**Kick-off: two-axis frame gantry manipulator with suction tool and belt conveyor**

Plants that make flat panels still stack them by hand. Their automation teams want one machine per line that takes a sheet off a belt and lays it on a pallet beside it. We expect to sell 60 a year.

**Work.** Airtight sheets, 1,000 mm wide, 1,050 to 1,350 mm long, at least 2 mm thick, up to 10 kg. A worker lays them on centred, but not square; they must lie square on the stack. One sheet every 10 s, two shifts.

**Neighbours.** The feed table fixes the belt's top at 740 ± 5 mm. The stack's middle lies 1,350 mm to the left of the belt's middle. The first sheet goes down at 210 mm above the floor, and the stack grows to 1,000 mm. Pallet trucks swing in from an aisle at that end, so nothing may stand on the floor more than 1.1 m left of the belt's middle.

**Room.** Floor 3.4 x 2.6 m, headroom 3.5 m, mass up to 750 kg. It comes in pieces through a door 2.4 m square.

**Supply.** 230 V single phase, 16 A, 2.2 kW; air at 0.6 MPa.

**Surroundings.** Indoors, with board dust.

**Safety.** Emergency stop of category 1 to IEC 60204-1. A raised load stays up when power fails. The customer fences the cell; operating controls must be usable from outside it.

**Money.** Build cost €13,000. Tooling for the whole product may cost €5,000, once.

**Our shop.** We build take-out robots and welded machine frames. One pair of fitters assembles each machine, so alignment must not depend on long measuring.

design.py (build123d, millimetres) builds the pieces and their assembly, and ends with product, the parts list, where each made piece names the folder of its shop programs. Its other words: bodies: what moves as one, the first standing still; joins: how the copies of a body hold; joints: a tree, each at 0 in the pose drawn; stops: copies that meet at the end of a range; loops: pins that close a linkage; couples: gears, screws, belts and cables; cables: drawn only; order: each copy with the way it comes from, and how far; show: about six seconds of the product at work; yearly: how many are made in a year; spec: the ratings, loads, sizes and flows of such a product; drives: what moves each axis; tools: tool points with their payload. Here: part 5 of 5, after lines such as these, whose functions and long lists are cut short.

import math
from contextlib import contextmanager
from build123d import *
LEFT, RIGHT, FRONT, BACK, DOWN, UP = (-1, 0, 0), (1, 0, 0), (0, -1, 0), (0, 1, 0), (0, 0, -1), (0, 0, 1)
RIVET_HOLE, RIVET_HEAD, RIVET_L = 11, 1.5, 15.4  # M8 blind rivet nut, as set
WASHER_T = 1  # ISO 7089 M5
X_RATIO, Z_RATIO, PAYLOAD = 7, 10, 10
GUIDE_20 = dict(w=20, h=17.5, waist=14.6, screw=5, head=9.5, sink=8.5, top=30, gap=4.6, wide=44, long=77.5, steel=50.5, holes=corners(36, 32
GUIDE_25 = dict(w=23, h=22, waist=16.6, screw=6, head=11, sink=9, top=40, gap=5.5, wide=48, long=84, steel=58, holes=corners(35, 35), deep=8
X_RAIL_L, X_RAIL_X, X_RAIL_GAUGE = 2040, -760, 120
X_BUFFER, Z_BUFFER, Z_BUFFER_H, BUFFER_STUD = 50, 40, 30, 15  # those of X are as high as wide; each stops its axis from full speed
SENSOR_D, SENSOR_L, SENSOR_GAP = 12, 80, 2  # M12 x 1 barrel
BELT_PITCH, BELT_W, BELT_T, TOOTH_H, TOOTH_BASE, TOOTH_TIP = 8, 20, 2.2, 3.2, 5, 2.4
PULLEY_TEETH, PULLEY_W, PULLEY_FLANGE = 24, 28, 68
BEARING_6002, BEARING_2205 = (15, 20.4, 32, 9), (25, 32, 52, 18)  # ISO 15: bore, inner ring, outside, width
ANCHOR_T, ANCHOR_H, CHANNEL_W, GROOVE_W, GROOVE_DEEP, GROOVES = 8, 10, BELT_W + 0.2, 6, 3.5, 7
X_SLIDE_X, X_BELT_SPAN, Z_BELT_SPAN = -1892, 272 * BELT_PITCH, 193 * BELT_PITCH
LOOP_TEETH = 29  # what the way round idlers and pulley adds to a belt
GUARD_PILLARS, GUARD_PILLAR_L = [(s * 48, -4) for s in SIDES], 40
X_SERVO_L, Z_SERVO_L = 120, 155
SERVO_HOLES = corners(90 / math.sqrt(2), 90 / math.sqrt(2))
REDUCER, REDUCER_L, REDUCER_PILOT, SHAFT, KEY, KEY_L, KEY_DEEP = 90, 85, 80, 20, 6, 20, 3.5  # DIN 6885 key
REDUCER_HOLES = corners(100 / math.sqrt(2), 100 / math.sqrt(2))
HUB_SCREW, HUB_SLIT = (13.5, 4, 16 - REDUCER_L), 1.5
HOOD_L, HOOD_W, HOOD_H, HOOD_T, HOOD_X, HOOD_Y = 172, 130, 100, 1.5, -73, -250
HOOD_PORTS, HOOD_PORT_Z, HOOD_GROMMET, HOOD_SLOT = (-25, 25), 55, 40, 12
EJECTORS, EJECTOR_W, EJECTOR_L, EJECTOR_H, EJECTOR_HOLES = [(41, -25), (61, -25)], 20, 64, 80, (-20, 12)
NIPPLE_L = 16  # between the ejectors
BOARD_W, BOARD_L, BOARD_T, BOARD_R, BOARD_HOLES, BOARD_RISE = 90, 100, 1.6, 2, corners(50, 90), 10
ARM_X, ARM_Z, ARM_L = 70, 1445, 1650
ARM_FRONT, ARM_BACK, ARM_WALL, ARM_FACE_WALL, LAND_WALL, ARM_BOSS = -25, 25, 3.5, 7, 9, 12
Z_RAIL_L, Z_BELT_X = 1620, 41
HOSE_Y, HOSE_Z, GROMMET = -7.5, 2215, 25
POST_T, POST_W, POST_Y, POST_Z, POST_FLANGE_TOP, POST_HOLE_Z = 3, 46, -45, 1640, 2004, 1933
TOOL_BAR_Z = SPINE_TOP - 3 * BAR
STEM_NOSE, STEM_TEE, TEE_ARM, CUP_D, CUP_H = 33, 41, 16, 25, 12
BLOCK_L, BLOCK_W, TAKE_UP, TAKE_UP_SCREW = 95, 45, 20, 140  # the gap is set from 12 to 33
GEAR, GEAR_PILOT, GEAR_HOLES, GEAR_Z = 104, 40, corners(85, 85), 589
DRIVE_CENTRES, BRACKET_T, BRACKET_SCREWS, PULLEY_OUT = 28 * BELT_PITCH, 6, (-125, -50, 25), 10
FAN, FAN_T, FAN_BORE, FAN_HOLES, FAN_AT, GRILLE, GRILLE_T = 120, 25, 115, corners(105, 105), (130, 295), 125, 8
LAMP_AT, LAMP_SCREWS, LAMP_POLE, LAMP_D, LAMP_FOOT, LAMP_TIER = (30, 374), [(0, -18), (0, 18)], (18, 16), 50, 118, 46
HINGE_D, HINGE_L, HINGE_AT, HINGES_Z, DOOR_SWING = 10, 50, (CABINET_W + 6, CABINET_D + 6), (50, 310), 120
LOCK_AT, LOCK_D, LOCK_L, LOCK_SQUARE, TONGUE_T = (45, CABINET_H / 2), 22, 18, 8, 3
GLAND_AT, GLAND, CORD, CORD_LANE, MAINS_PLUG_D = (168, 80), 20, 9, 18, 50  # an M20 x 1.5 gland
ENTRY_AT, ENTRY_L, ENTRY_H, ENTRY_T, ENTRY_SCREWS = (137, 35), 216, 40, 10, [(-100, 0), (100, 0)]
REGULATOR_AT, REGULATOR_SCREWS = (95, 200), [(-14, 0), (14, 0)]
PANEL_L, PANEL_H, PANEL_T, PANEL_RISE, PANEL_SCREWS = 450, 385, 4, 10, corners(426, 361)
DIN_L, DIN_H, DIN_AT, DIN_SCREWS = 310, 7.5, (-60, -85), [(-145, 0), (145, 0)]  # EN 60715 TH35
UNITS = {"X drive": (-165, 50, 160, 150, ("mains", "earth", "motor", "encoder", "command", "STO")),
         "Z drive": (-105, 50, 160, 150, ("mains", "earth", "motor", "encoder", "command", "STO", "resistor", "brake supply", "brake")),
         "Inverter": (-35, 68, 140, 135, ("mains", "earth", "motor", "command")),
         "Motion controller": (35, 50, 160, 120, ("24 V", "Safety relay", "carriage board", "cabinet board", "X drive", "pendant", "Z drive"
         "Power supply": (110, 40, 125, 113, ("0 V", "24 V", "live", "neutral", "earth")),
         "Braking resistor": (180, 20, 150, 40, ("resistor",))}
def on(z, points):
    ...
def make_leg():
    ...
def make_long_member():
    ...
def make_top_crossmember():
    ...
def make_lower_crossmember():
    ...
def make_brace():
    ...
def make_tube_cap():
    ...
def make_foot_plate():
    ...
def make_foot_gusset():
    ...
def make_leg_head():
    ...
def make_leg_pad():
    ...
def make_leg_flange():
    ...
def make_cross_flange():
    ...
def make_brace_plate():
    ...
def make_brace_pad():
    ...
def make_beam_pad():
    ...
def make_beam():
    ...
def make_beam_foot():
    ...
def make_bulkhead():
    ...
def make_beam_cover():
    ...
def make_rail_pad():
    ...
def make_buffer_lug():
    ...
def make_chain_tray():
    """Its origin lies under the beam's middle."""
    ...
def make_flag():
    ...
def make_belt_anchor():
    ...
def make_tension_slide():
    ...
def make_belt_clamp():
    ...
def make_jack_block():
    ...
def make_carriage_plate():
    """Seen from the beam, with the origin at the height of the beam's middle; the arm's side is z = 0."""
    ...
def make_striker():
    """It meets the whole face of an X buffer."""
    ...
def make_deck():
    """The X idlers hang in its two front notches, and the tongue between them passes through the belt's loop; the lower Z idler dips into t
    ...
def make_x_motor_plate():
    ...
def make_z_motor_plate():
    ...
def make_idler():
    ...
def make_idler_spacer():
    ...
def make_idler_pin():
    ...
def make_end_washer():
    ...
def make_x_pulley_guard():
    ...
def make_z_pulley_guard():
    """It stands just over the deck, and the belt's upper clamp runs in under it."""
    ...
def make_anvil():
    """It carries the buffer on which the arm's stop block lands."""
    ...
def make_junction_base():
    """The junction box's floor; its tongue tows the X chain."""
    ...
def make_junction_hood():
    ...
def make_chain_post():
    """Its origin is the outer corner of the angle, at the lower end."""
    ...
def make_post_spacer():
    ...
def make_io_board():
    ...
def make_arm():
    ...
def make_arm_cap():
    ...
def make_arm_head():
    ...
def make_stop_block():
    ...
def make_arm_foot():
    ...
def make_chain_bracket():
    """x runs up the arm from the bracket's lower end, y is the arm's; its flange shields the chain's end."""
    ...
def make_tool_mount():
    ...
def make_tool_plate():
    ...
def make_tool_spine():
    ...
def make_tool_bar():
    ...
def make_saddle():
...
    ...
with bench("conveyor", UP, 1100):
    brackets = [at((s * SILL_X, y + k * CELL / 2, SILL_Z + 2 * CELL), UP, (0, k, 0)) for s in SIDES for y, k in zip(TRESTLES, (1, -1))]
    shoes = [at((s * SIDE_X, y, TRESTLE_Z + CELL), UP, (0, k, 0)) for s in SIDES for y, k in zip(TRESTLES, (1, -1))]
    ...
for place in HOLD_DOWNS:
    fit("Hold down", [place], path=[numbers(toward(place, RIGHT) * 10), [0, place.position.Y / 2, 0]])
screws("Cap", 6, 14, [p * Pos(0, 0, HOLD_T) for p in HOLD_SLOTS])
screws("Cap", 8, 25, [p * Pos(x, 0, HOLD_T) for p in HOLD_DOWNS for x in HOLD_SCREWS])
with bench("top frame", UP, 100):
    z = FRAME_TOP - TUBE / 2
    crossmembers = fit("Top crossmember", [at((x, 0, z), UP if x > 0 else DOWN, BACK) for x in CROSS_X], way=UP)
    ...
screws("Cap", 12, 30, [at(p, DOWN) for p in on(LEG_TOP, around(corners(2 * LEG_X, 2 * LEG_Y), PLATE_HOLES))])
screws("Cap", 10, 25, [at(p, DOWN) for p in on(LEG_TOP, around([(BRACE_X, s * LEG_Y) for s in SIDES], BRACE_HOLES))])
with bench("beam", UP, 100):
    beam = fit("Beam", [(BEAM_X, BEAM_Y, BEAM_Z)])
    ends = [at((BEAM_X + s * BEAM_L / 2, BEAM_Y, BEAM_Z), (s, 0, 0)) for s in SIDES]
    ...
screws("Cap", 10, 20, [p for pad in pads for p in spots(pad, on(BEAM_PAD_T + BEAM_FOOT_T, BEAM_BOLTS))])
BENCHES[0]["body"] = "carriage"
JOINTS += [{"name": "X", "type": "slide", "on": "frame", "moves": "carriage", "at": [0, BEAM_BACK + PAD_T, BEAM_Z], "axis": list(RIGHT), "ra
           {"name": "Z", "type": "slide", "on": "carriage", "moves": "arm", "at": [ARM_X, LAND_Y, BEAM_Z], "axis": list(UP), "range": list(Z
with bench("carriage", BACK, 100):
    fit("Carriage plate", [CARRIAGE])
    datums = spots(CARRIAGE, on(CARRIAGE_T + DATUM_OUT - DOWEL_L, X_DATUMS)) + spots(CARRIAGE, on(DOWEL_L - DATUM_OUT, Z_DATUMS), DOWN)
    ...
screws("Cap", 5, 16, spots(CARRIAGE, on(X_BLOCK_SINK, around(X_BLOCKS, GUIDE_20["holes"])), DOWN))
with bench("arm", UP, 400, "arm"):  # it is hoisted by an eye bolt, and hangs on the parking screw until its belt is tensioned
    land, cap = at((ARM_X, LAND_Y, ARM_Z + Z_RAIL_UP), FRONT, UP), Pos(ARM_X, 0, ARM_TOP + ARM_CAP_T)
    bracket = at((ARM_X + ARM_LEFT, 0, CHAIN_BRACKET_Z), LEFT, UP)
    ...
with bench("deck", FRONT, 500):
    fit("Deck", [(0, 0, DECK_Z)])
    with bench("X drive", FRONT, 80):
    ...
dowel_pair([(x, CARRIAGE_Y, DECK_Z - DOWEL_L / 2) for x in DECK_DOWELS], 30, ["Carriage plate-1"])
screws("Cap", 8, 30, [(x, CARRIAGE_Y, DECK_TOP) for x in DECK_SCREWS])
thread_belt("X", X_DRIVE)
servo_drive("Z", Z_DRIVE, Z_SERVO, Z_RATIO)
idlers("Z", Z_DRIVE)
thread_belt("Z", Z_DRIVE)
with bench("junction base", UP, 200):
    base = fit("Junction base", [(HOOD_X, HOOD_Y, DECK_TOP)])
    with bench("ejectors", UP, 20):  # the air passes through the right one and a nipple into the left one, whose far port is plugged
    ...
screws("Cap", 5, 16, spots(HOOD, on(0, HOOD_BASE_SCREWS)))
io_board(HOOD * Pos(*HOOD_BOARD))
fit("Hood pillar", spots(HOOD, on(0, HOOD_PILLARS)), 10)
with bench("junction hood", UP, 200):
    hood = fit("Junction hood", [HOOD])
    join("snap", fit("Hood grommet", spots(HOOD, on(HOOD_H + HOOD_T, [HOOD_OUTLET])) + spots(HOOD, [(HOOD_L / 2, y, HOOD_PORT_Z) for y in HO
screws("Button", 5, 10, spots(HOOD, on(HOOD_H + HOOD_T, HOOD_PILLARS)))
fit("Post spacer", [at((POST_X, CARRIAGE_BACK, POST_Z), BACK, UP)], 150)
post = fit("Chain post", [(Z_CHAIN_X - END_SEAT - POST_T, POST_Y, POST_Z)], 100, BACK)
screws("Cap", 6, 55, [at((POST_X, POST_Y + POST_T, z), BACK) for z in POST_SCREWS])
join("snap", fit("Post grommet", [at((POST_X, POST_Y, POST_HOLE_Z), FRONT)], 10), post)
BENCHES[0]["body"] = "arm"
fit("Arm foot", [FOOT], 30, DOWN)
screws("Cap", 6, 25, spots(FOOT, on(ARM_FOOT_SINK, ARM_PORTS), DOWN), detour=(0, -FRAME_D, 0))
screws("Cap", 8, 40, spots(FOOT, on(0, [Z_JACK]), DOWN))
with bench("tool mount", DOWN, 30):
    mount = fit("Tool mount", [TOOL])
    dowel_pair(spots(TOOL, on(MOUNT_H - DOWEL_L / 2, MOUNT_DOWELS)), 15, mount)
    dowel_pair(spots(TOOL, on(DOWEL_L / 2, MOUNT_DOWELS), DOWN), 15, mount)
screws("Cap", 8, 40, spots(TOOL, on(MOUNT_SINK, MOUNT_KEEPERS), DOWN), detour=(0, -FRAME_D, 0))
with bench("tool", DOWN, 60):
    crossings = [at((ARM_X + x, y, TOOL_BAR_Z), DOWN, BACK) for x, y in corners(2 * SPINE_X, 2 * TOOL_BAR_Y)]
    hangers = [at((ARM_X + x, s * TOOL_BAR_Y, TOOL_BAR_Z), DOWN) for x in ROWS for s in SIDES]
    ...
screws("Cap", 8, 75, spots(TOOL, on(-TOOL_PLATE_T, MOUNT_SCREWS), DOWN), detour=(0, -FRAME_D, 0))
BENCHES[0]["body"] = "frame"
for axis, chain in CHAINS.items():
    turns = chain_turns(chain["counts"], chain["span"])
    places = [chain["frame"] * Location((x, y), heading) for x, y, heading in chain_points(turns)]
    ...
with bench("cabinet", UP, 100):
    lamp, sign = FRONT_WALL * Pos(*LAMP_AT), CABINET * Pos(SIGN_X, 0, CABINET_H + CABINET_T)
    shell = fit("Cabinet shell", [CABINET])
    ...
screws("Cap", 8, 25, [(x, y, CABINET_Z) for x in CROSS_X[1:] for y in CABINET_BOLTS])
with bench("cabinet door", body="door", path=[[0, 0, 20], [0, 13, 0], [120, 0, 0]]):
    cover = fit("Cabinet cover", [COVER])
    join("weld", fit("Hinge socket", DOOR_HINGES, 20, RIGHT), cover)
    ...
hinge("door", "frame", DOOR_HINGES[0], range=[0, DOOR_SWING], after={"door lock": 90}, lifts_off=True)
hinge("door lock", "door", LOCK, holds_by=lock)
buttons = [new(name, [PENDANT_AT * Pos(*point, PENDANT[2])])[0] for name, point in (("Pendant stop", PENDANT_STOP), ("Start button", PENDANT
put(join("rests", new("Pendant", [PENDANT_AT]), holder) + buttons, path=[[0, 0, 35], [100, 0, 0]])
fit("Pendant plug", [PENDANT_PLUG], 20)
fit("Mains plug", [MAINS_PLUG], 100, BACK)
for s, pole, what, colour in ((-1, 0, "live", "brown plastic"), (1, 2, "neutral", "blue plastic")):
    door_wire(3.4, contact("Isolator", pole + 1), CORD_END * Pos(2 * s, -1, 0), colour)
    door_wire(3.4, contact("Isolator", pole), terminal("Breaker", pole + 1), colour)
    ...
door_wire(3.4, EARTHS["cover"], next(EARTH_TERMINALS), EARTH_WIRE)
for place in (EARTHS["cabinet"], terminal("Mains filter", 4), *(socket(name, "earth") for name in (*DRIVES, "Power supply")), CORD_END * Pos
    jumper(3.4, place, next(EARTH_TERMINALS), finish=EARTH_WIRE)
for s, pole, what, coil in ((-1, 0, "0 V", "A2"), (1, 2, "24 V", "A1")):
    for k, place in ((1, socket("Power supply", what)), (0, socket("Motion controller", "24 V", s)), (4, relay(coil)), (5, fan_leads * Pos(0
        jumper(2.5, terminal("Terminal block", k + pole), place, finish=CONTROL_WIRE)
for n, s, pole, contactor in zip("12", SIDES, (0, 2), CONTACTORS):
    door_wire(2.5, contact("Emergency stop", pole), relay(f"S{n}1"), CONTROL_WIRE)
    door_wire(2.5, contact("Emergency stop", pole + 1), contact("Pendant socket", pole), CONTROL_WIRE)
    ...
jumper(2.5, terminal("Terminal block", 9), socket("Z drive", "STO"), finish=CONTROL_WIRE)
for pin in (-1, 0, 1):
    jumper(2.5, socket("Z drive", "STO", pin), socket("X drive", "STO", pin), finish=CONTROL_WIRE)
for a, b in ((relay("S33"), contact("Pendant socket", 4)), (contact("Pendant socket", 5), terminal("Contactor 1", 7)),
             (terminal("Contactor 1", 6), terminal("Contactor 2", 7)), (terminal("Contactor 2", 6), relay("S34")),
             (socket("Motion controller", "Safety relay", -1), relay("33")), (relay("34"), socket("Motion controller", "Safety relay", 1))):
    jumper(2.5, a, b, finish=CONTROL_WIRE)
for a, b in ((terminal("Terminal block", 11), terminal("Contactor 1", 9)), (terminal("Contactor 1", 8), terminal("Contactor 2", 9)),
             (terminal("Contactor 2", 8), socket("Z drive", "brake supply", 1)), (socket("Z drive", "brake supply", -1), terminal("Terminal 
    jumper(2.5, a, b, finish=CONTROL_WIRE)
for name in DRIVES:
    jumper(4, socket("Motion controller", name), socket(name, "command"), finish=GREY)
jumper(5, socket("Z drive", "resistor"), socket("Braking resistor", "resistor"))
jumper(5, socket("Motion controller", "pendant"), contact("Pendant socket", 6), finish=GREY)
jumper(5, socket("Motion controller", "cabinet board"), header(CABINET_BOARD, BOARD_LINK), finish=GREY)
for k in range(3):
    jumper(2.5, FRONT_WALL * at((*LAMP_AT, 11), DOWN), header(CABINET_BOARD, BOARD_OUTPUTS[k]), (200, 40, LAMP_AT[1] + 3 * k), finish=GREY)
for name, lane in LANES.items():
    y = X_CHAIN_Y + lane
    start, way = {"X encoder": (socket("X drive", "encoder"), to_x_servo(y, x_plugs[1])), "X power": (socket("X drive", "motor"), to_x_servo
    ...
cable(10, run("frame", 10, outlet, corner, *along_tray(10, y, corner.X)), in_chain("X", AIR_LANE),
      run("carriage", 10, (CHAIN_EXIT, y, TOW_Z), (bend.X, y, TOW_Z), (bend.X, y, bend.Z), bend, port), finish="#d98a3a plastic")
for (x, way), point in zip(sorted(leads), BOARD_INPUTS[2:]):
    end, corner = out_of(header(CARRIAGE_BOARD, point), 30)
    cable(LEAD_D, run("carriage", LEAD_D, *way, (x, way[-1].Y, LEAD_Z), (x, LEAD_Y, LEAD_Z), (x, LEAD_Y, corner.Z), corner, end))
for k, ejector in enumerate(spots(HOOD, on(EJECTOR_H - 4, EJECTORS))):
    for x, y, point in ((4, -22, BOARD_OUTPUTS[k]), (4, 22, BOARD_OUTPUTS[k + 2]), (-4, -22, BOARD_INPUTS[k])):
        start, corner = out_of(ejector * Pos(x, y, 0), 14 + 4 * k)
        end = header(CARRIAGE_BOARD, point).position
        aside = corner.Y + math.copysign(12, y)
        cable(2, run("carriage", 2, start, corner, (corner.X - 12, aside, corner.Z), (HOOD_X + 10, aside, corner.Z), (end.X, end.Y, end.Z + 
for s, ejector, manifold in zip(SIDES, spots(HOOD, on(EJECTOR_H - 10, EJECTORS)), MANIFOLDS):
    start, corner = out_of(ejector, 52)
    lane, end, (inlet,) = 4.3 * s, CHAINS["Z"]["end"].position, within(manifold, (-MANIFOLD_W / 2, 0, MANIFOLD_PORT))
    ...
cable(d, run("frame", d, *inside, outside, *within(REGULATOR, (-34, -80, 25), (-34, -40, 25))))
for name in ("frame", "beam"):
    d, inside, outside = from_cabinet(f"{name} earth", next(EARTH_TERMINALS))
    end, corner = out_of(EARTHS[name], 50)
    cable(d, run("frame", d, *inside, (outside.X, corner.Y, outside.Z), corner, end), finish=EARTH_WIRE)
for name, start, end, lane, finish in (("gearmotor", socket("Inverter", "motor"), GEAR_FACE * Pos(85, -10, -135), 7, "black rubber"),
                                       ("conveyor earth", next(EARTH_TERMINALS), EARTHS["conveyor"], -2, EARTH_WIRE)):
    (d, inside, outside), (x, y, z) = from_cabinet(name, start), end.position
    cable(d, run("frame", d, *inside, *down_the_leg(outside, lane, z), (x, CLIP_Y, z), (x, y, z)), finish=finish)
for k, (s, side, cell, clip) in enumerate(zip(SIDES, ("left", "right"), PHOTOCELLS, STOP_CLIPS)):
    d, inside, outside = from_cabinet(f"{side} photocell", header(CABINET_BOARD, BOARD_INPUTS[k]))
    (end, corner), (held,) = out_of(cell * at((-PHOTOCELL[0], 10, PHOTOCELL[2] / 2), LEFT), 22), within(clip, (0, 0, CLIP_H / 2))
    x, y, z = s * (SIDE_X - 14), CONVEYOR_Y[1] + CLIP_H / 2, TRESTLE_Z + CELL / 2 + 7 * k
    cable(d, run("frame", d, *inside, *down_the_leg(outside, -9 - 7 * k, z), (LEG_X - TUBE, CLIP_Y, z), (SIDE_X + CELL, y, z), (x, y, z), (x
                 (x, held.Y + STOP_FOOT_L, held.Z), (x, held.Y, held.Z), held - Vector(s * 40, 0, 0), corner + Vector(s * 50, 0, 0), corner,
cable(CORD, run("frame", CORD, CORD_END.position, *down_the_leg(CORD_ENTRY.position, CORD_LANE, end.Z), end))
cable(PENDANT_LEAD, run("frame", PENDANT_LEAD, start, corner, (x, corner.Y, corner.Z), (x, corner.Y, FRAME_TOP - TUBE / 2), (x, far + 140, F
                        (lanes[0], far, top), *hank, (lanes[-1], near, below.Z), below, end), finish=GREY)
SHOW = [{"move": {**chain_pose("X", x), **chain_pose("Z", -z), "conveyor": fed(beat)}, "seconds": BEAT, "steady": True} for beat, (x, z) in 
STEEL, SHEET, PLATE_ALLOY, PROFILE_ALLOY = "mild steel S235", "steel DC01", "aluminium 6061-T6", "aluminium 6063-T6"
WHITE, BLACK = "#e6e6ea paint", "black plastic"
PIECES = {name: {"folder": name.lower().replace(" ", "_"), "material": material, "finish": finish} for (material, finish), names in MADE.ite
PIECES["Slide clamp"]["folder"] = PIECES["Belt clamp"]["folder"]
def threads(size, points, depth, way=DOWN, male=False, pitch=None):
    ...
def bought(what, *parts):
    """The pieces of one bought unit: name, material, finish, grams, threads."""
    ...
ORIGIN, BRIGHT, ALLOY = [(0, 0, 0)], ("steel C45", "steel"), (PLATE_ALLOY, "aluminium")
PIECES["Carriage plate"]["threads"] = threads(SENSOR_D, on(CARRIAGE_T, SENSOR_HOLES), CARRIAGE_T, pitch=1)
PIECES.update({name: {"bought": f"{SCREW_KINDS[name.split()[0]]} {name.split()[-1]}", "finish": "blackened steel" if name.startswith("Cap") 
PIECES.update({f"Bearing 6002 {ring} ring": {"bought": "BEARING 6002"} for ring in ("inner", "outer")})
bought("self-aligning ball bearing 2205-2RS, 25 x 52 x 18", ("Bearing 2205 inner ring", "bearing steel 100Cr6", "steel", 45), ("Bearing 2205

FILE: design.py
PIECES.update({"Parking nut": {"bought": "ISO4032 M12"}, "Earth nut": {"bought": "ISO4032 M6"}, "Lock nut M4": {"bought": "ISO10511 M4"}, "Washer M5": {"bought": "ISO7089 M5"}})
PIECES.update({"Take-up nut": {"bought": "ISO4032 M8"}, "Dowel": {"bought": "ISO2338 6x20"}, "Clinch nut": {"bought": "CLINCH M4"}, "Panel standoff": {"bought": "STANDOFF M5x10"}})
bought("hammer nut for profile 40, slot 8, M6, steel", ("Hammer nut M6", STEEL, "zinc steel", 4.6, threads(6, [(0, 0, 2.2)], 7.2)))
bought("hammer nut for profile 20, slot 6, M5, steel", ("Hammer nut M5", STEEL, "zinc steel", 1, threads(5, [(0, 0, 1.3)], 4.4)))
bought("large or penny washer ISO7093 M8, 24 x 2, zinc steel", ("Washer M8", STEEL, "zinc steel", 6.2))
bought("blind rivet nut M8, flat head, sheet 3-5.5, steel, as set", ("Rivet nut", STEEL, "zinc steel", 7.3, threads(8, [(0, 0, -RIVET_L)], 8, UP)))
PIECES["Rivet nut"]["set"] = True
bought(f"socket cap screw M8 x {TAKE_UP_SCREW}, threaded to the head", ("Take-up screw", "bolt steel 23MnB4", "blackened steel", 52, threads(8, ORIGIN, TAKE_UP_SCREW, male=True)))
bought("earthing weld stud M6 x 16 with a 14 mm contact flange, copper plated", ("Earth stud", STEEL, "copper", 4, threads(6, [(0, 0, 2)], 14, UP, male=True)))
bought("earth terminal bar, brass, eleven ways", ("Earth bar", "brass C360", "brass", 125))
bought("self-adhesive cable clip, 50 x 10 inside", ("Cable clip", "PA6", "white plastic", 6))
bought("self-adhesive slit rubber grommet strip for six 4 mm leads", ("Lead grommet", "rubber", "black rubber", 8))
bought("toothed lock washer M6 to DIN 6798", ("Toothed lock washer", "spring steel", "zinc steel", 0.4))
bought("crimp ring lug M6 for earth wires", ("Earth lug", "copper", "tin", 2.5))
bought("diamond locating pin, hardened and ground, 6 p6 shank, 5.95 head, 20 long", ("Diamond pin", *BRIGHT, 3.7))
bought("round-ended key 6 x 6 x 20 to DIN 6885", ("Key", *BRIGHT, 6.7))
bought("shaft circlip DIN 471 15 x 1, groove 14.3 x 1.1", ("Circlip", "spring steel", "blackened steel", 0.7))
bought("brass board pillar M3, 10 high, with a 6 mm stud", ("Board standoff", "brass C360", "brass", 2.2, threads(3, ORIGIN, 6, male=True), threads(3, [(0, 0, BOARD_RISE)], 7)))
for name, length in (("Hood pillar", HOOD_H), ("Guard pillar", GUARD_PILLAR_L)):
    bought(f"male-female hexagon standoff M5 x {length} + 8, 8 across flats, steel", (name, STEEL, "zinc steel", 0.43 * length, threads(5, ORIGIN, 8, male=True), threads(5, [(0, 0, length)], 11)))
bought("die-cast corner bracket 35 x 35 for profile 40, slot 8", ("Corner bracket", *ALLOY, 27))
bought("end cap for profile 40 x 80, slot 8", ("Profile cap", "PA6", BLACK, 12))
for axis, size, height, joules, grams in (("X", X_BUFFER, X_BUFFER, 175, 90), ("Z", Z_BUFFER, Z_BUFFER_H, 49, 42)):
    bought(f"cellular polyurethane stop buffer {size} x {height} with M8 stud, {joules} J", (f"{axis} buffer", "rubber", "#c8955a plastic", grams, threads(8, ORIGIN, BUFFER_STUD, male=True)))
for name, hole, panel in (("Hood grommet", HOOD_GROMMET, HOOD_T), ("Post grommet", GROMMET, POST_T), ("Arm grommet", GROMMET, ARM_WALL)):
    bought(f"rubber grommet for a {hole} mm hole in a {panel} mm panel", (name, "rubber", "black rubber", hole / 10))
for axis, size, guide, length, rating, per_mm, grams in (("X", 20, GUIDE_20, X_RAIL_L, 17.8, 2.21, 300), ("Z", 25, GUIDE_25, Z_RAIL_L, 26.5, 3.21, 510)):
    bought(f"profile rail and carriage {size}, standard, {length} long, {rating} kN",
           (f"{axis} rail", *BRIGHT, per_mm * length), (f"{axis} block", *BRIGHT, grams, threads(guide["screw"], on(guide["top"], guide["holes"]), guide["deep"])))
for axis, span, ratio, brake, grams in (("X", X_BELT_SPAN, X_RATIO, "", 2000), ("Z", Z_BELT_SPAN, Z_RATIO, ", 24 V spring-applied brake 4 N m", 2700)):
    bought(f"timing belt round-tooth 8 mm, 20 wide, open, high-flex steel cords, {span + (GROOVES + LOOP_TEETH) * BELT_PITCH} long",
           (f"{axis} belt", "rubber", "black rubber", 0.095 * span), (f"{axis} belt loop", "rubber", "black rubber", 24))
    bought(f"AC servo motor 750 W, 230 V, 2.39 N m, 3000 rpm, 80 mm frame, absolute encoder{brake}", (f"{axis} servo", PLATE_ALLOY, "black paint", grams), (f"{axis} servo rotor", *BRIGHT, 800))
    bought(f"planetary reducer {ratio}:1, 90 mm frame, keyed 20 mm shaft, clamping hub for a 19 mm motor shaft",
           (f"{axis} reducer", "steel C45", "dark grey paint", 1700, threads(6, on(0, REDUCER_HOLES), 13), threads(6, on(-REDUCER_L, SERVO_HOLES), 15, UP)),
           (f"{axis} reducer output", *BRIGHT, 520, threads(8, [(0, 0, REDUCER_PULLEY + PULLEY_W - 1)], 16)), (f"{axis} reducer input", *BRIGHT, 280, threads(4, [(HUB_SCREW[0], -HUB_SLIT / 2, HUB_SCREW[2])], 11, FRONT)))
bought("timing pulley round-tooth 8 mm, 24 teeth, for a 20 mm belt, 20 mm bore with keyway, steel", ("Pulley", *BRIGHT, 490))
bought("timing belt round-tooth 8 mm, 20 wide, endless, 640 long", ("Drive belt", "rubber", "black rubber", 62))
bought("conveyor belt without holes, two-ply, 1300 x 2, with two K10 guides, spliced to 4479 long", ("Conveyor belt", "rubber", "#ecebe6 plastic", 14800))
bought("geared induction motor 400 W, 230 V three-phase, 15:1, 35 N m, keyed 20 mm shaft",
       ("Gearmotor", PLATE_ALLOY, "dark grey paint", 7000, threads(8, on(0, GEAR_HOLES), 14)), ("Gearmotor output", *BRIGHT, 800, threads(8, [(0, 0, PULLEY_OUT + PULLEY_W - 1)], 16)))
bought("cable chain 24 x 60 inside, 50 mm pitch, with separators and end brackets", ("Chain link", "PA6-GF30", BLACK, 32), ("Chain fixed end", "PA6-GF30", BLACK, 30), ("Chain moving end", "PA6-GF30", BLACK, 30))
BARREL = threads(SENSOR_D, ORIGIN, SENSOR_L - 10, UP, male=True, pitch=1)
bought("inductive proximity switch M12 x 1, 4 mm range, PNP, 24 V", ("Proximity switch", "brass C360", "nickel", 30, BARREL))
bought("laser distance sensor, 40 to 120 mm, taught on the belt with a window of 0.5 mm, PNP, 24 V", ("Photocell", "ABS", BLACK, 15))
bought("sensor lock nut M12 x 1, 17 across flats", ("Sensor nut", "brass C360", "nickel", 4.6, threads(SENSOR_D, ORIGIN, 4, UP, pitch=1)))
bought("spring level compensator M10 x 1, 10 mm stroke, M5 nose, with 0.5 mm flow restrictor and 6 mm push-in tee",
       ("Cup stem", "brass C360", "nickel", 45, threads(10, ORIGIN, 13, male=True, pitch=1), threads(5, [(0, 0, -STEM_NOSE)], 6, UP)))
bought("vacuum suction cup 25 mm, flat, nitrile, M5 male, 17 N", ("Suction cup", "rubber NBR", "#8a857c plastic", 5, threads(5, ORIGIN, 4.5, UP, male=True)))
bought("blanking plug for a 6 mm push-in fitting", ("Port plug", "PA6", "white plastic", 0.8))
bought("blanking plug for a 10 mm push-in fitting", ("Supply plug", "PA6", "white plastic", 2))
bought("double nipple for two 10 mm push-in fittings", ("Supply nipple", "PA6", "white plastic", 0.7))
bought("vacuum manifold, one 8 mm and five 6 mm push-in ports", ("Manifold", *ALLOY, 190))
bought("compact vacuum ejector with 24 V 1 W supply and blow-off valves, the supply valve open without current, non-return valve, filter and vacuum switch, 60 l/min", ("Ejector", "PA6", "grey plastic", 140, threads(4, [(0, y, 0) for y in EJECTOR_HOLES], 10, UP)))
bought("air filter-regulator G1/4 with gauge and 24 V pressure switch, 10 mm push-in ports", ("Air regulator", PLATE_ALLOY, "grey paint", 380, threads(4, on(0, REGULATOR_SCREWS), 10, UP)))
for name, what, grams in (("X drive", "servo drive 750 W, 230 V, 5.5 A, 17 A peak, with safe torque off, dynamic braking and a 40 W braking resistor", 1000),
                          ("Z drive", "servo drive 750 W, 230 V, 5.5 A, 17 A peak, with safe torque off and a 24 V brake output", 1000),
                          ("Inverter", "frequency inverter 400 W, 230 V, 2.5 A", 900), ("Motion controller", "two-axis motion controller, 24 V 10 W, 16 inputs, 8 outputs", 500),
                          ("Braking resistor", "braking resistor 50 ohm 100 W in an aluminium case", 250), ("Breaker", "circuit breaker C16, two poles, 230 V", 220),
                          ("Mains filter", "mains filter 230 V 16 A for DIN rail", 300), ("Contactor", "contactor 18 A, three poles, 24 V coil, mirror contact", 350),
                          ("Safety relay", "two-channel safety relay with cross-fault detection, monitored reset, one instant and two 0.2 s off-delayed contacts, 24 V", 260), ("Terminal block", "distribution terminal block for DIN rail, 24 V and 0 V", 90)):
    bought(what, (name, "ABS", "dark grey plastic" if name in UNITS else "light grey plastic", grams))
bought("switching power supply 230 V to 24 V, 150 W, fused and short-circuit proof, in a vented case", ("Power supply", *ALLOY, 600))
bought(f"DIN rail TH35 x 7.5, {DIN_L} long", ("DIN rail", STEEL, "zinc steel", 112))
for name, what, finish in (("Emergency stop", "emergency stop button 22 mm, 40 mm head, two break contacts, 24 V", "red plastic"), ("Isolator", "rotary isolator switch 230 V 20 A, two poles, 22 mm", "yellow plastic"),
                           ("Pendant socket", "keyed panel socket 22 mm, twelve poles, 24 V", BLACK), ("Guard socket", "keyed panel socket 22 mm, four poles, 24 V", BLACK)):
    # Buttons and knob are drawn as one with their collars
    bought(what, (name, "PA6", finish, 35, threads(22, ORIGIN, 13, male=True, pitch=1.5)), (f"{name} contacts", "PA6", BLACK, 45, threads(22, ORIGIN, 13, pitch=1.5)))
PIECES["Pendant socket"]["threads"] += threads(16, [(0, 0, 8)], 10, pitch=0.75)
bought("keyed cable plug, twelve poles, with M16 x 0.75 coupling", ("Pendant plug", "PA6", BLACK, 25, threads(16, ORIGIN, 8, male=True, pitch=0.75)))
bought("hand-held teach pendant, 24 V 5 W, with touch screen, two-channel emergency stop, start button and 5 m lead",
       ("Pendant", "ABS", "dark grey plastic", 900), ("Pendant stop", "PA6", "red plastic", 35), ("Start button", "PA6", "green plastic", 15))
bought("weld-on lift-off hinge 10 x 50 with a stop at 120 degrees", ("Hinge pin", STEEL, WHITE, 28), ("Hinge socket", STEEL, WHITE, 22))
bought("quarter-turn cabinet lock M22, 8 mm square key, with friction spring",
       ("Door lock", "zinc", "chrome", 30, threads(LOCK_D, ORIGIN, LOCK_L, male=True, pitch=1.5)), ("Lock ring", STEEL, "zinc steel", 8, threads(LOCK_D, ORIGIN, 4, UP, pitch=1.5)),
       ("Lock insert", "zinc", "chrome", 18, threads(5, [(0, 0, -9)], 11.8)), ("Lock tongue", STEEL, "zinc steel", 24))
bought("nylon gland M20 x 1.5 with locknut, closed on a 9 mm cord", ("Cable gland", "PA6", "light grey plastic", 13, threads(GLAND, ORIGIN, 8, male=True, pitch=1.5)),
       ("Gland nut", "PA6", "light grey plastic", 2, threads(GLAND, ORIGIN, 6, pitch=1.5)))
bought("mains plug IEC 60309, 230 V 16 A, two poles and earth", ("Mains plug", "PA6", "blue plastic", 130))
bought("cable entry plate with thirteen gripping sleeves", ("Cable entry", "PA6", BLACK, 75, threads(4, on(ENTRY_T, ENTRY_SCREWS), ENTRY_T)))
bought("cabinet fan 120 mm, 24 V 4 W", ("Fan", "PBT-GF30", BLACK, 160, threads(4, on(FAN_T, FAN_HOLES), FAN_T)))
bought("finger guard for a 120 mm fan", ("Fan grille", "ABS", BLACK, 70))
bought("LED tower light 50 mm, three tiers, 24 V 5 W, folding wall base", ("Tower light", *ALLOY, 260, threads(4, on(0, LAMP_SCREWS), 10, UP)),
       ("Green lamp", "PC", "#58c040 plastic", 30), ("Amber lamp", "PC", "#f5d820 plastic", 30), ("Red lamp", "PC", "#f03818 plastic", 30))
for name in ("Circlip", "Hood grommet", "Post grommet", "Arm grommet", "X belt", "Z belt", "X belt loop", "Z belt loop", "Drive belt", "Conveyor belt"):
    PIECES[name]["flexible"] = True


def copies(name, piece):
    return [place * piece for place in PLACES[name]]


if __name__ == "__main__":
    assembly = Compound(children=[
        *copies("Leg", make_leg()),  # Leg
        *copies("Foot plate", make_foot_plate()),  # Foot plate
        *copies("Foot gusset", make_foot_gusset()),  # Foot gusset
        *copies("Leg head", make_leg_head()),  # Leg head
        *copies("Leg flange", make_leg_flange()),  # Leg flange
        *copies("Brace", make_brace()),  # Brace
        *copies("Brace plate", make_brace_plate()),  # Brace plate
        *copies("Lower crossmember", make_lower_crossmember()),  # Lower crossmember
        *copies("Cross flange", make_cross_flange()),  # Cross flange
        *copies("Sill", make_sill()),  # Sill
        *copies("Sill tie", make_sill_tie()),  # Sill tie
        *copies("Strut", make_strut()),  # Strut
        *copies("Trestle bar", make_trestle_bar()),  # Trestle bar
        *copies("Shoe", make_shoe()),  # Shoe
        *copies("Bed bar", make_bed_bar()),  # Bed bar
        *copies("Slider bed", make_slider_bed()),  # Slider bed
        *copies("Side rail", make_side_rail()),  # Side rail
        *copies("Cleat", make_cleat()),  # Cleat
        *copies("Roller tube", make_roller_tube()),  # Roller tube
        *copies("Journal", make_journal()),  # Journal
        *copies("Bearing block", make_bearing_block()),  # Bearing block
        *copies("Drive journal", make_drive_journal()),  # Drive journal
        *copies("Gearmotor bracket", make_gearmotor_bracket()),  # Gearmotor bracket
        *copies("End washer", make_end_washer()),  # End washer
        *copies("Belt guard", make_belt_guard()),  # Belt guard
        *copies("Stop plate", make_stop_plate()),  # Stop plate
        *copies("Stop arm", make_stop_arm()),  # Stop arm
        *copies("Stop foot", make_stop_foot()),  # Stop foot
        *copies("Photocell bracket", make_photocell_bracket()),  # Photocell bracket
        *copies("Splice plate", make_splice_plate()),  # Splice plate
        *copies("Pendant holder", make_pendant_holder()),  # Pendant holder
        *copies("Hold down", make_hold_down()),  # Hold down
        *copies("Top crossmember", make_top_crossmember()),  # Top crossmember
        *copies("Long member", make_long_member()),  # Long member
        *copies("Tube cap", make_tube_cap()),  # Tube cap
        *copies("Leg pad", make_leg_pad()),  # Leg pad
        *copies("Brace pad", make_brace_pad()),  # Brace pad
        *copies("Beam pad", make_beam_pad()),  # Beam pad
        *copies("Beam", make_beam()),  # Beam
        *copies("Bulkhead", make_bulkhead()),  # Bulkhead
        *copies("Beam foot", make_beam_foot()),  # Beam foot
        *copies("Rail pad", make_rail_pad()),  # Rail pad
        *copies("Buffer lug", make_buffer_lug()),  # Buffer lug
        *copies("Beam cover", make_beam_cover()),  # Beam cover
        *copies("Flag", make_flag()),  # Flag
        *copies("Chain tray", make_chain_tray()),  # Chain tray
        *copies("Tension slide", make_tension_slide()),  # Tension slide
        *copies("Belt anchor", make_belt_anchor()),  # Belt anchor
        *copies("Slide clamp", make_belt_clamp()),  # Slide clamp
        *copies("Belt clamp", make_belt_clamp()),  # Belt clamp
        *copies("Jack block", make_jack_block()),  # Jack block
        *copies("Carriage plate", make_carriage_plate()),  # Carriage plate
        *copies("Arm", make_arm()),  # Arm
        *copies("Chain bracket", make_chain_bracket()),  # Chain bracket
        *copies("Arm cap", make_arm_cap()),  # Arm cap
        *copies("Arm head", make_arm_head()),  # Arm head
        *copies("Stop block", make_stop_block()),  # Stop block
        *copies("Striker", make_striker()),  # Striker
        *copies("Deck", make_deck()),  # Deck
        *copies("X motor plate", make_x_motor_plate()),  # X motor plate
        *copies("Idler pin", make_idler_pin()),  # Idler pin

        *copies("Idler", make_idler()),  # Idler
        *copies("Idler spacer", make_idler_spacer()),  # Idler spacer
        *copies("Z motor plate", make_z_motor_plate()),  # Z motor plate
        *copies("Anvil", make_anvil()),  # Anvil
        *copies("X pulley guard", make_x_pulley_guard()),  # X pulley guard
        *copies("Z pulley guard", make_z_pulley_guard()),  # Z pulley guard
        *copies("Junction base", make_junction_base()),  # Junction base
        *copies("IO board", make_io_board()),  # IO board
        *copies("Junction hood", make_junction_hood()),  # Junction hood
        *copies("Post spacer", make_post_spacer()),  # Post spacer
        *copies("Chain post", make_chain_post()),  # Chain post
        *copies("Arm foot", make_arm_foot()),  # Arm foot
        *copies("Tool mount", make_tool_mount()),  # Tool mount
        *copies("Tool spine", make_tool_spine()),  # Tool spine
        *copies("Tool plate", make_tool_plate()),  # Tool plate
        *copies("Tool bar", make_tool_bar()),  # Tool bar
        *copies("Saddle", make_saddle()),  # Saddle
        *copies("Cup bar", make_cup_bar()),  # Cup bar
        *copies("Cabinet shell", make_cabinet_shell()),  # Cabinet shell
        *copies("Cabinet roof", make_cabinet_roof()),  # Cabinet roof
        *copies("Cabinet base", make_cabinet_base()),  # Cabinet base
        *copies("Name plate", make_name_plate()),  # Name plate
        *copies("Mounting panel", make_mounting_panel()),  # Mounting panel
        *copies("Cabinet cover", make_cabinet_cover()),  # Cabinet cover
        *copies("Rivet nut", make_rivet_nut()),  # Rivet nut
        *copies("Cable clip", make_cable_clip()),  # Cable clip
        *copies("Hammer nut M6", make_hammer_nut(6, 19, 7.8, 5, 2.5, 2.2)),  # Hammer nut M6
        *copies("Profile cap", make_profile_cap()),  # Profile cap
        *copies("Corner bracket", make_corner_bracket()),  # Corner bracket
        *copies("Washer M8", make_ring(8.4, 24, 2)),  # Washer M8
        *copies("Bearing 2205 inner ring", make_aligning_inner_ring()),  # Bearing 2205 inner ring
        *copies("Bearing 2205 outer ring", make_aligning_outer_ring()),  # Bearing 2205 outer ring
        *copies("Take-up nut", make_nut(8, 13, 6.8)),  # Take-up nut
        *copies("Take-up screw", make_cap_screw(8, TAKE_UP_SCREW)),  # Take-up screw
        *copies("Conveyor belt", make_conveyor_belt()),  # Conveyor belt
        *copies("Gearmotor", make_gearmotor()),  # Gearmotor
        *copies("Gearmotor output", make_gearmotor_output()),  # Gearmotor output
        *copies("Earth stud", make_earth_stud()),  # Earth stud
        *copies("Earth lug", make_earth_lug()),  # Earth lug
        *copies("Toothed lock washer", make_ring(6.4, 11, 1)),  # Toothed lock washer
        *copies("Earth nut", make_nut(6, 10, 5.2)),  # Earth nut
        *copies("Key", make_key()),  # Key
        *copies("Pulley", make_pulley()),  # Pulley
        *copies("Drive belt", make_endless_belt()),  # Drive belt
        *copies("Photocell", make_photocell()),  # Photocell
        *copies("X rail", make_rail(GUIDE_20, X_RAIL_L)),  # X rail
        *copies("X block", make_ball_block(GUIDE_20)),  # X block
        *copies("X buffer", make_buffer(X_BUFFER, X_BUFFER)),  # X buffer
        *copies("Washer M5", make_ring(5.3, 10, WASHER_T)),  # Washer M5
        *copies("X belt", make_open_belt(X_BELT_SPAN)),  # X belt
        *copies("Z block", make_ball_block(GUIDE_25)),  # Z block
        *copies("Z buffer", make_buffer(Z_BUFFER, Z_BUFFER_H)),  # Z buffer
        *copies("Proximity switch", make_sensor()),  # Proximity switch
        *copies("Sensor nut", make_nut(SENSOR_D, 17, 4)),  # Sensor nut
        *copies("Z rail", make_rail(GUIDE_25, Z_RAIL_L)),  # Z rail
        *copies("Z belt", make_open_belt(Z_BELT_SPAN)),  # Z belt
        *copies("Arm grommet", make_grommet(GROMMET, ARM_WALL)),  # Arm grommet
        *copies("Parking nut", make_nut(12, 18, 10.8)),  # Parking nut
        *copies("Guard pillar", make_pillar(5, 8, GUARD_PILLAR_L, 8)),  # Guard pillar
        *copies("Bearing 6002 inner ring", make_inner_ring(*BEARING_6002)),  # Bearing 6002 inner ring
        *copies("Bearing 6002 outer ring", make_outer_ring(*BEARING_6002)),  # Bearing 6002 outer ring
        *copies("Circlip", make_circlip()),  # Circlip
        *copies("X reducer input", make_reducer_input()),  # X reducer input
        *copies("X reducer output", make_reducer_output()),  # X reducer output
        *copies("X reducer", make_reducer()),  # X reducer
        *copies("X servo rotor", make_servo_rotor(X_SERVO_L)),  # X servo rotor
        *copies("X servo", make_servo(X_SERVO_L)),  # X servo
        *copies("Dowel", make_dowel()),  # Dowel
        *copies("Diamond pin", make_diamond_pin()),  # Diamond pin
        *copies("Z reducer input", make_reducer_input()),  # Z reducer input
        *copies("Z reducer output", make_reducer_output()),  # Z reducer output
        *copies("Z reducer", make_reducer()),  # Z reducer
        *copies("Z servo rotor", make_servo_rotor(Z_SERVO_L)),  # Z servo rotor
        *copies("Z servo", make_servo(Z_SERVO_L)),  # Z servo
        *copies("X belt loop", make_belt_loop()),  # X belt loop
        *copies("Z belt loop", make_belt_loop()),  # Z belt loop
        *copies("Ejector", make_ejector()),  # Ejector
        *copies("Supply plug", make_port_plug(10)),  # Supply plug
        *copies("Supply nipple", make_ring(7.5, 10.2, NIPPLE_L)),  # Supply nipple
        *copies("Lead grommet", make_lead_grommet()),  # Lead grommet
        *copies("Board standoff", make_pillar(3, 5.5, BOARD_RISE, 6)),  # Board standoff
        *copies("Hood pillar", make_pillar(5, 8, HOOD_H, 8)),  # Hood pillar
        *copies("Hood grommet", make_grommet(HOOD_GROMMET, HOOD_T)),  # Hood grommet
        *copies("Post grommet", make_grommet(GROMMET, POST_T)),  # Post grommet
        *copies("Hammer nut M5", make_hammer_nut(5, 10, 5.8, 3.1, 1, 1.3)),  # Hammer nut M5
        *copies("Manifold", make_manifold()),  # Manifold
        *copies("Cup stem", make_cup_stem()),  # Cup stem
        *copies("Suction cup", make_suction_cup()),  # Suction cup
        *copies("Port plug", make_port_plug(6)),  # Port plug
        *copies("Chain fixed end", make_chain_end(-1)),  # Chain fixed end
        *copies("Chain moving end", make_chain_end(1)),  # Chain moving end
        *copies("Lock nut M4", make_lock_nut()),  # Lock nut M4
        *copies("Chain link", make_chain_link()),  # Chain link
        *copies("Clinch nut", make_clinch_nut()),  # Clinch nut
        *copies("Panel standoff", make_ring(5, 7.1, PANEL_RISE)),  # Panel standoff
        *copies("Tower light", make_lamp_stand()),  # Tower light
        *copies("Green lamp", make_lamp_tier()),  # Green lamp
        *copies("Amber lamp", make_lamp_tier()),  # Amber lamp
        *copies("Red lamp", make_lamp_tier()),  # Red lamp
        *copies("Cable entry", make_cable_entry()),  # Cable entry
        *copies("Air regulator", make_regulator()),  # Air regulator
        *copies("Earth bar", make_earth_bar()),  # Earth bar
        *copies("DIN rail", make_din_rail()),  # DIN rail
        *copies("Breaker", make_din_unit("Breaker")),  # Breaker
        *copies("Mains filter", make_din_unit("Mains filter")),  # Mains filter
        *copies("Contactor", make_din_unit("Contactor 1")),  # Contactor
        *copies("Safety relay", make_din_unit("Safety relay")),  # Safety relay
        *copies("Terminal block", make_din_unit("Terminal block")),  # Terminal block
        *copies("X drive", make_panel_unit("X drive")),  # X drive
        *copies("Z drive", make_panel_unit("Z drive")),  # Z drive
        *copies("Inverter", make_panel_unit("Inverter")),  # Inverter
        *copies("Motion controller", make_panel_unit("Motion controller")),  # Motion controller
        *copies("Power supply", make_panel_unit("Power supply")),  # Power supply
        *copies("Braking resistor", make_panel_unit("Braking resistor")),  # Braking resistor
        *copies("Cable gland", make_cable_gland()),  # Cable gland
        *copies("Gland nut", make_gland_nut()),  # Gland nut
        *copies("Pendant socket", make_control_head("socket")),  # Pendant socket
        *copies("Pendant socket contacts", make_contact_block(8)),  # Pendant socket contacts
        *copies("Start button", make_control_head("start")),  # Start button
        *copies("Pendant stop", make_control_head("stop")),  # Pendant stop
        *copies("Guard socket", make_control_head("socket")),  # Guard socket
        *copies("Guard socket contacts", make_contact_block()),  # Guard socket contacts
        *copies("Pendant", make_pendant()),  # Pendant
        *copies("Pendant plug", make_pendant_plug()),  # Pendant plug
        *copies("Hinge pin", make_hinge_pin()),  # Hinge pin
        *copies("Hinge socket", make_hinge_socket()),  # Hinge socket
        *copies("Door lock", make_door_lock()),  # Door lock
        *copies("Lock insert", make_lock_insert()),  # Lock insert
        *copies("Lock tongue", make_lock_tongue()),  # Lock tongue
        *copies("Lock ring", make_nut(LOCK_D, 27, 4)),  # Lock ring
        *copies("Emergency stop", make_control_head("stop")),  # Emergency stop
        *copies("Emergency stop contacts", make_contact_block()),  # Emergency stop contacts
        *copies("Isolator", make_control_head("isolator")),  # Isolator
        *copies("Isolator contacts", make_contact_block()),  # Isolator contacts
        *copies("Fan", make_fan()),  # Fan
        *copies("Fan grille", make_fan_grille()),  # Fan grille
        *copies("Mains plug", make_mains_plug()),  # Mains plug
        *copies("Button screw M3x16", make_button_screw(3, 16)),  # Button screw M3x16
        *copies("Button screw M3x6", make_button_screw(3, 6)),  # Button screw M3x6
        *copies("Button screw M4x10", make_button_screw(4, 10)),  # Button screw M4x10
        *copies("Button screw M4x12", make_button_screw(4, 12)),  # Button screw M4x12
        *copies("Button screw M4x20", make_button_screw(4, 20)),  # Button screw M4x20
        *copies("Button screw M4x8", make_button_screw(4, 8)),  # Button screw M4x8
        *copies("Button screw M5x10", make_button_screw(5, 10)),  # Button screw M5x10
        *copies("Button screw M5x12", make_button_screw(5, 12)),  # Button screw M5x12
        *copies("Button screw M5x20", make_button_screw(5, 20)),  # Button screw M5x20
        *copies("Button screw M6x12", make_button_screw(6, 12)),  # Button screw M6x12
        *copies("Button screw M6x16", make_button_screw(6, 16)),  # Button screw M6x16
        *copies("Button screw M6x20", make_button_screw(6, 20)),  # Button screw M6x20
        *copies("Button screw M8x16", make_button_screw(8, 16)),  # Button screw M8x16
        *copies("Button screw M8x60", make_button_screw(8, 60)),  # Button screw M8x60
        *copies("Cap screw M10x20", make_cap_screw(10, 20)),  # Cap screw M10x20
        *copies("Cap screw M10x25", make_cap_screw(10, 25)),  # Cap screw M10x25
        *copies("Cap screw M12x30", make_cap_screw(12, 30)),  # Cap screw M12x30
        *copies("Cap screw M12x120", make_cap_screw(12, 120)),  # Cap screw M12x120
        *copies("Cap screw M4x12", make_cap_screw(4, 12)),  # Cap screw M4x12
        *copies("Cap screw M4x16", make_cap_screw(4, 16)),  # Cap screw M4x16
        *copies("Cap screw M4x30", make_cap_screw(4, 30)),  # Cap screw M4x30
        *copies("Cap screw M5x16", make_cap_screw(5, 16)),  # Cap screw M5x16
        *copies("Cap screw M5x25", make_cap_screw(5, 25)),  # Cap screw M5x25
        *copies("Cap screw M5x30", make_cap_screw(5, 30)),  # Cap screw M5x30
        *copies("Cap screw M5x8", make_cap_screw(5, 8)),  # Cap screw M5x8
        *copies("Cap screw M6x14", make_cap_screw(6, 14)),  # Cap screw M6x14
        *copies("Cap screw M6x16", make_cap_screw(6, 16)),  # Cap screw M6x16
        *copies("Cap screw M6x20", make_cap_screw(6, 20)),  # Cap screw M6x20
        *copies("Cap screw M6x25", make_cap_screw(6, 25)),  # Cap screw M6x25
        *copies("Cap screw M6x30", make_cap_screw(6, 30)),  # Cap screw M6x30
        *copies("Cap screw M6x55", make_cap_screw(6, 55)),  # Cap screw M6x55
        *copies("Cap screw M8x120", make_cap_screw(8, 120)),  # Cap screw M8x120
        *copies("Cap screw M8x25", make_cap_screw(8, 25)),  # Cap screw M8x25
        *copies("Cap screw M8x30", make_cap_screw(8, 30)),  # Cap screw M8x30
        *copies("Cap screw M8x40", make_cap_screw(8, 40)),  # Cap screw M8x40
        *copies("Cap screw M8x50", make_cap_screw(8, 50)),  # Cap screw M8x50
        *copies("Cap screw M8x70", make_cap_screw(8, 70)),  # Cap screw M8x70
        *copies("Cap screw M8x75", make_cap_screw(8, 75)),  # Cap screw M8x75
        *copies("Countersunk screw M4x16", make_sunk_screw(4, 16)),  # Countersunk screw M4x16
        *copies("Countersunk screw M5x12", make_sunk_screw(5, 12)),  # Countersunk screw M5x12
        *copies("Countersunk screw M6x25", make_sunk_screw(6, 25)),  # Countersunk screw M6x25
        *copies("Countersunk screw M8x20", make_sunk_screw(8, 20)),  # Countersunk screw M8x20
    ])

product = {
    "name": "Two-axis frame gantry manipulator",
    "yearly": 60,
    "pieces": PIECES,
    "bodies": BODIES,
    "joins": JOINS,
    "joints": JOINTS,
    "stops": [{"joint": "door", "at": DOOR_SWING, "between": ["Hinge socket-1", "Hinge pin-1"]}],
    "loops": LOOPS,
    "couples": COUPLES,
    # The Z drive and the inverter limit their belt's pull to 1400 N, which twelve teeth on a pulley bear.
    # The X drive limits its belt's pull to 700 N. At that force X brakes at 9 m/s2; the rated sheet then needs 278 N of the cups' 510 N, at friction 0.5.
    "drives": [{"joint": "X", "by": ["X servo-1", "X servo rotor-1"], "rated": 490, "peak": 1470, "speed": 1370},
               {"joint": "Z", "by": ["Z servo-1", "Z servo rotor-1"], "rated": 700, "peak": 2100, "speed": 960, "brake": True},
               {"joint": "conveyor", "by": ["Gearmotor-1", "Gearmotor output-1"], "rated": 35, "peak": 52, "speed": 560}],
    "tools": [{"on": "Cup bar-3", "at": [ARM_X, 0, TOOL_BAR_Z - STEM_NOSE - CUP_H], "payload_kg": PAYLOAD}],
    # 230 V 16 A: plug, 3 x 1.5 mm2 cord, gland, isolator, C16 breaker, filter; from there to the 24 V supply, and through two contactors in series to both drives and the inverter.
    # 24 V 6.5 A: supply, terminal block; from there to safety relay, fan and the controller, which feeds the pendant and both I/O boards (1.1 A fuse each).
    # X and Z servo (5.1 A, 15 A peak): its drive, screened 4 x 0.75 mm2 cable. Each encoder: its drive, 6 mm cable. All are chain cables for bends of 7.5 diameters.
    # Z brake (0.5 A): terminal block, both contactors in series, the Z drive's brake output, 2 x 0.5 mm2 cable.
    # Gearmotor (2.1 A): inverter, 4 x 1.5 mm2 cable. Braking resistor: Z drive.
    # Six proximity switches, two vacuum switches, four valves: the carriage's I/O board, 14-core cable to the controller.
    # Stop buttons on door and pendant: two channels of the safety relay. The drives brake at once, and 0.2 s later it cuts both contactors, the servos' torque and the brake's supply (IEC 60204-1, category 1).
    # Only the pendant's start button resets it. Without power the X drive shorts its motor's windings, so the carriage doesn't coast.
    # The user's fence closes on the right legs, so that door and pendant are outside; its door switch and further stop buttons plug into the guard socket
    # Earth: the cord's earth core to the bar; from there one wire each to cabinet, cover, top frame, beam, conveyor, filter, supply and the three drives, and on in each motor cable.
    "cables": CABLES,
    "order": BENCHES[0]["steps"],
    "show": SHOW,
    "spec": {"grams": 600000, "volts": 230, "watts": 2200},
}
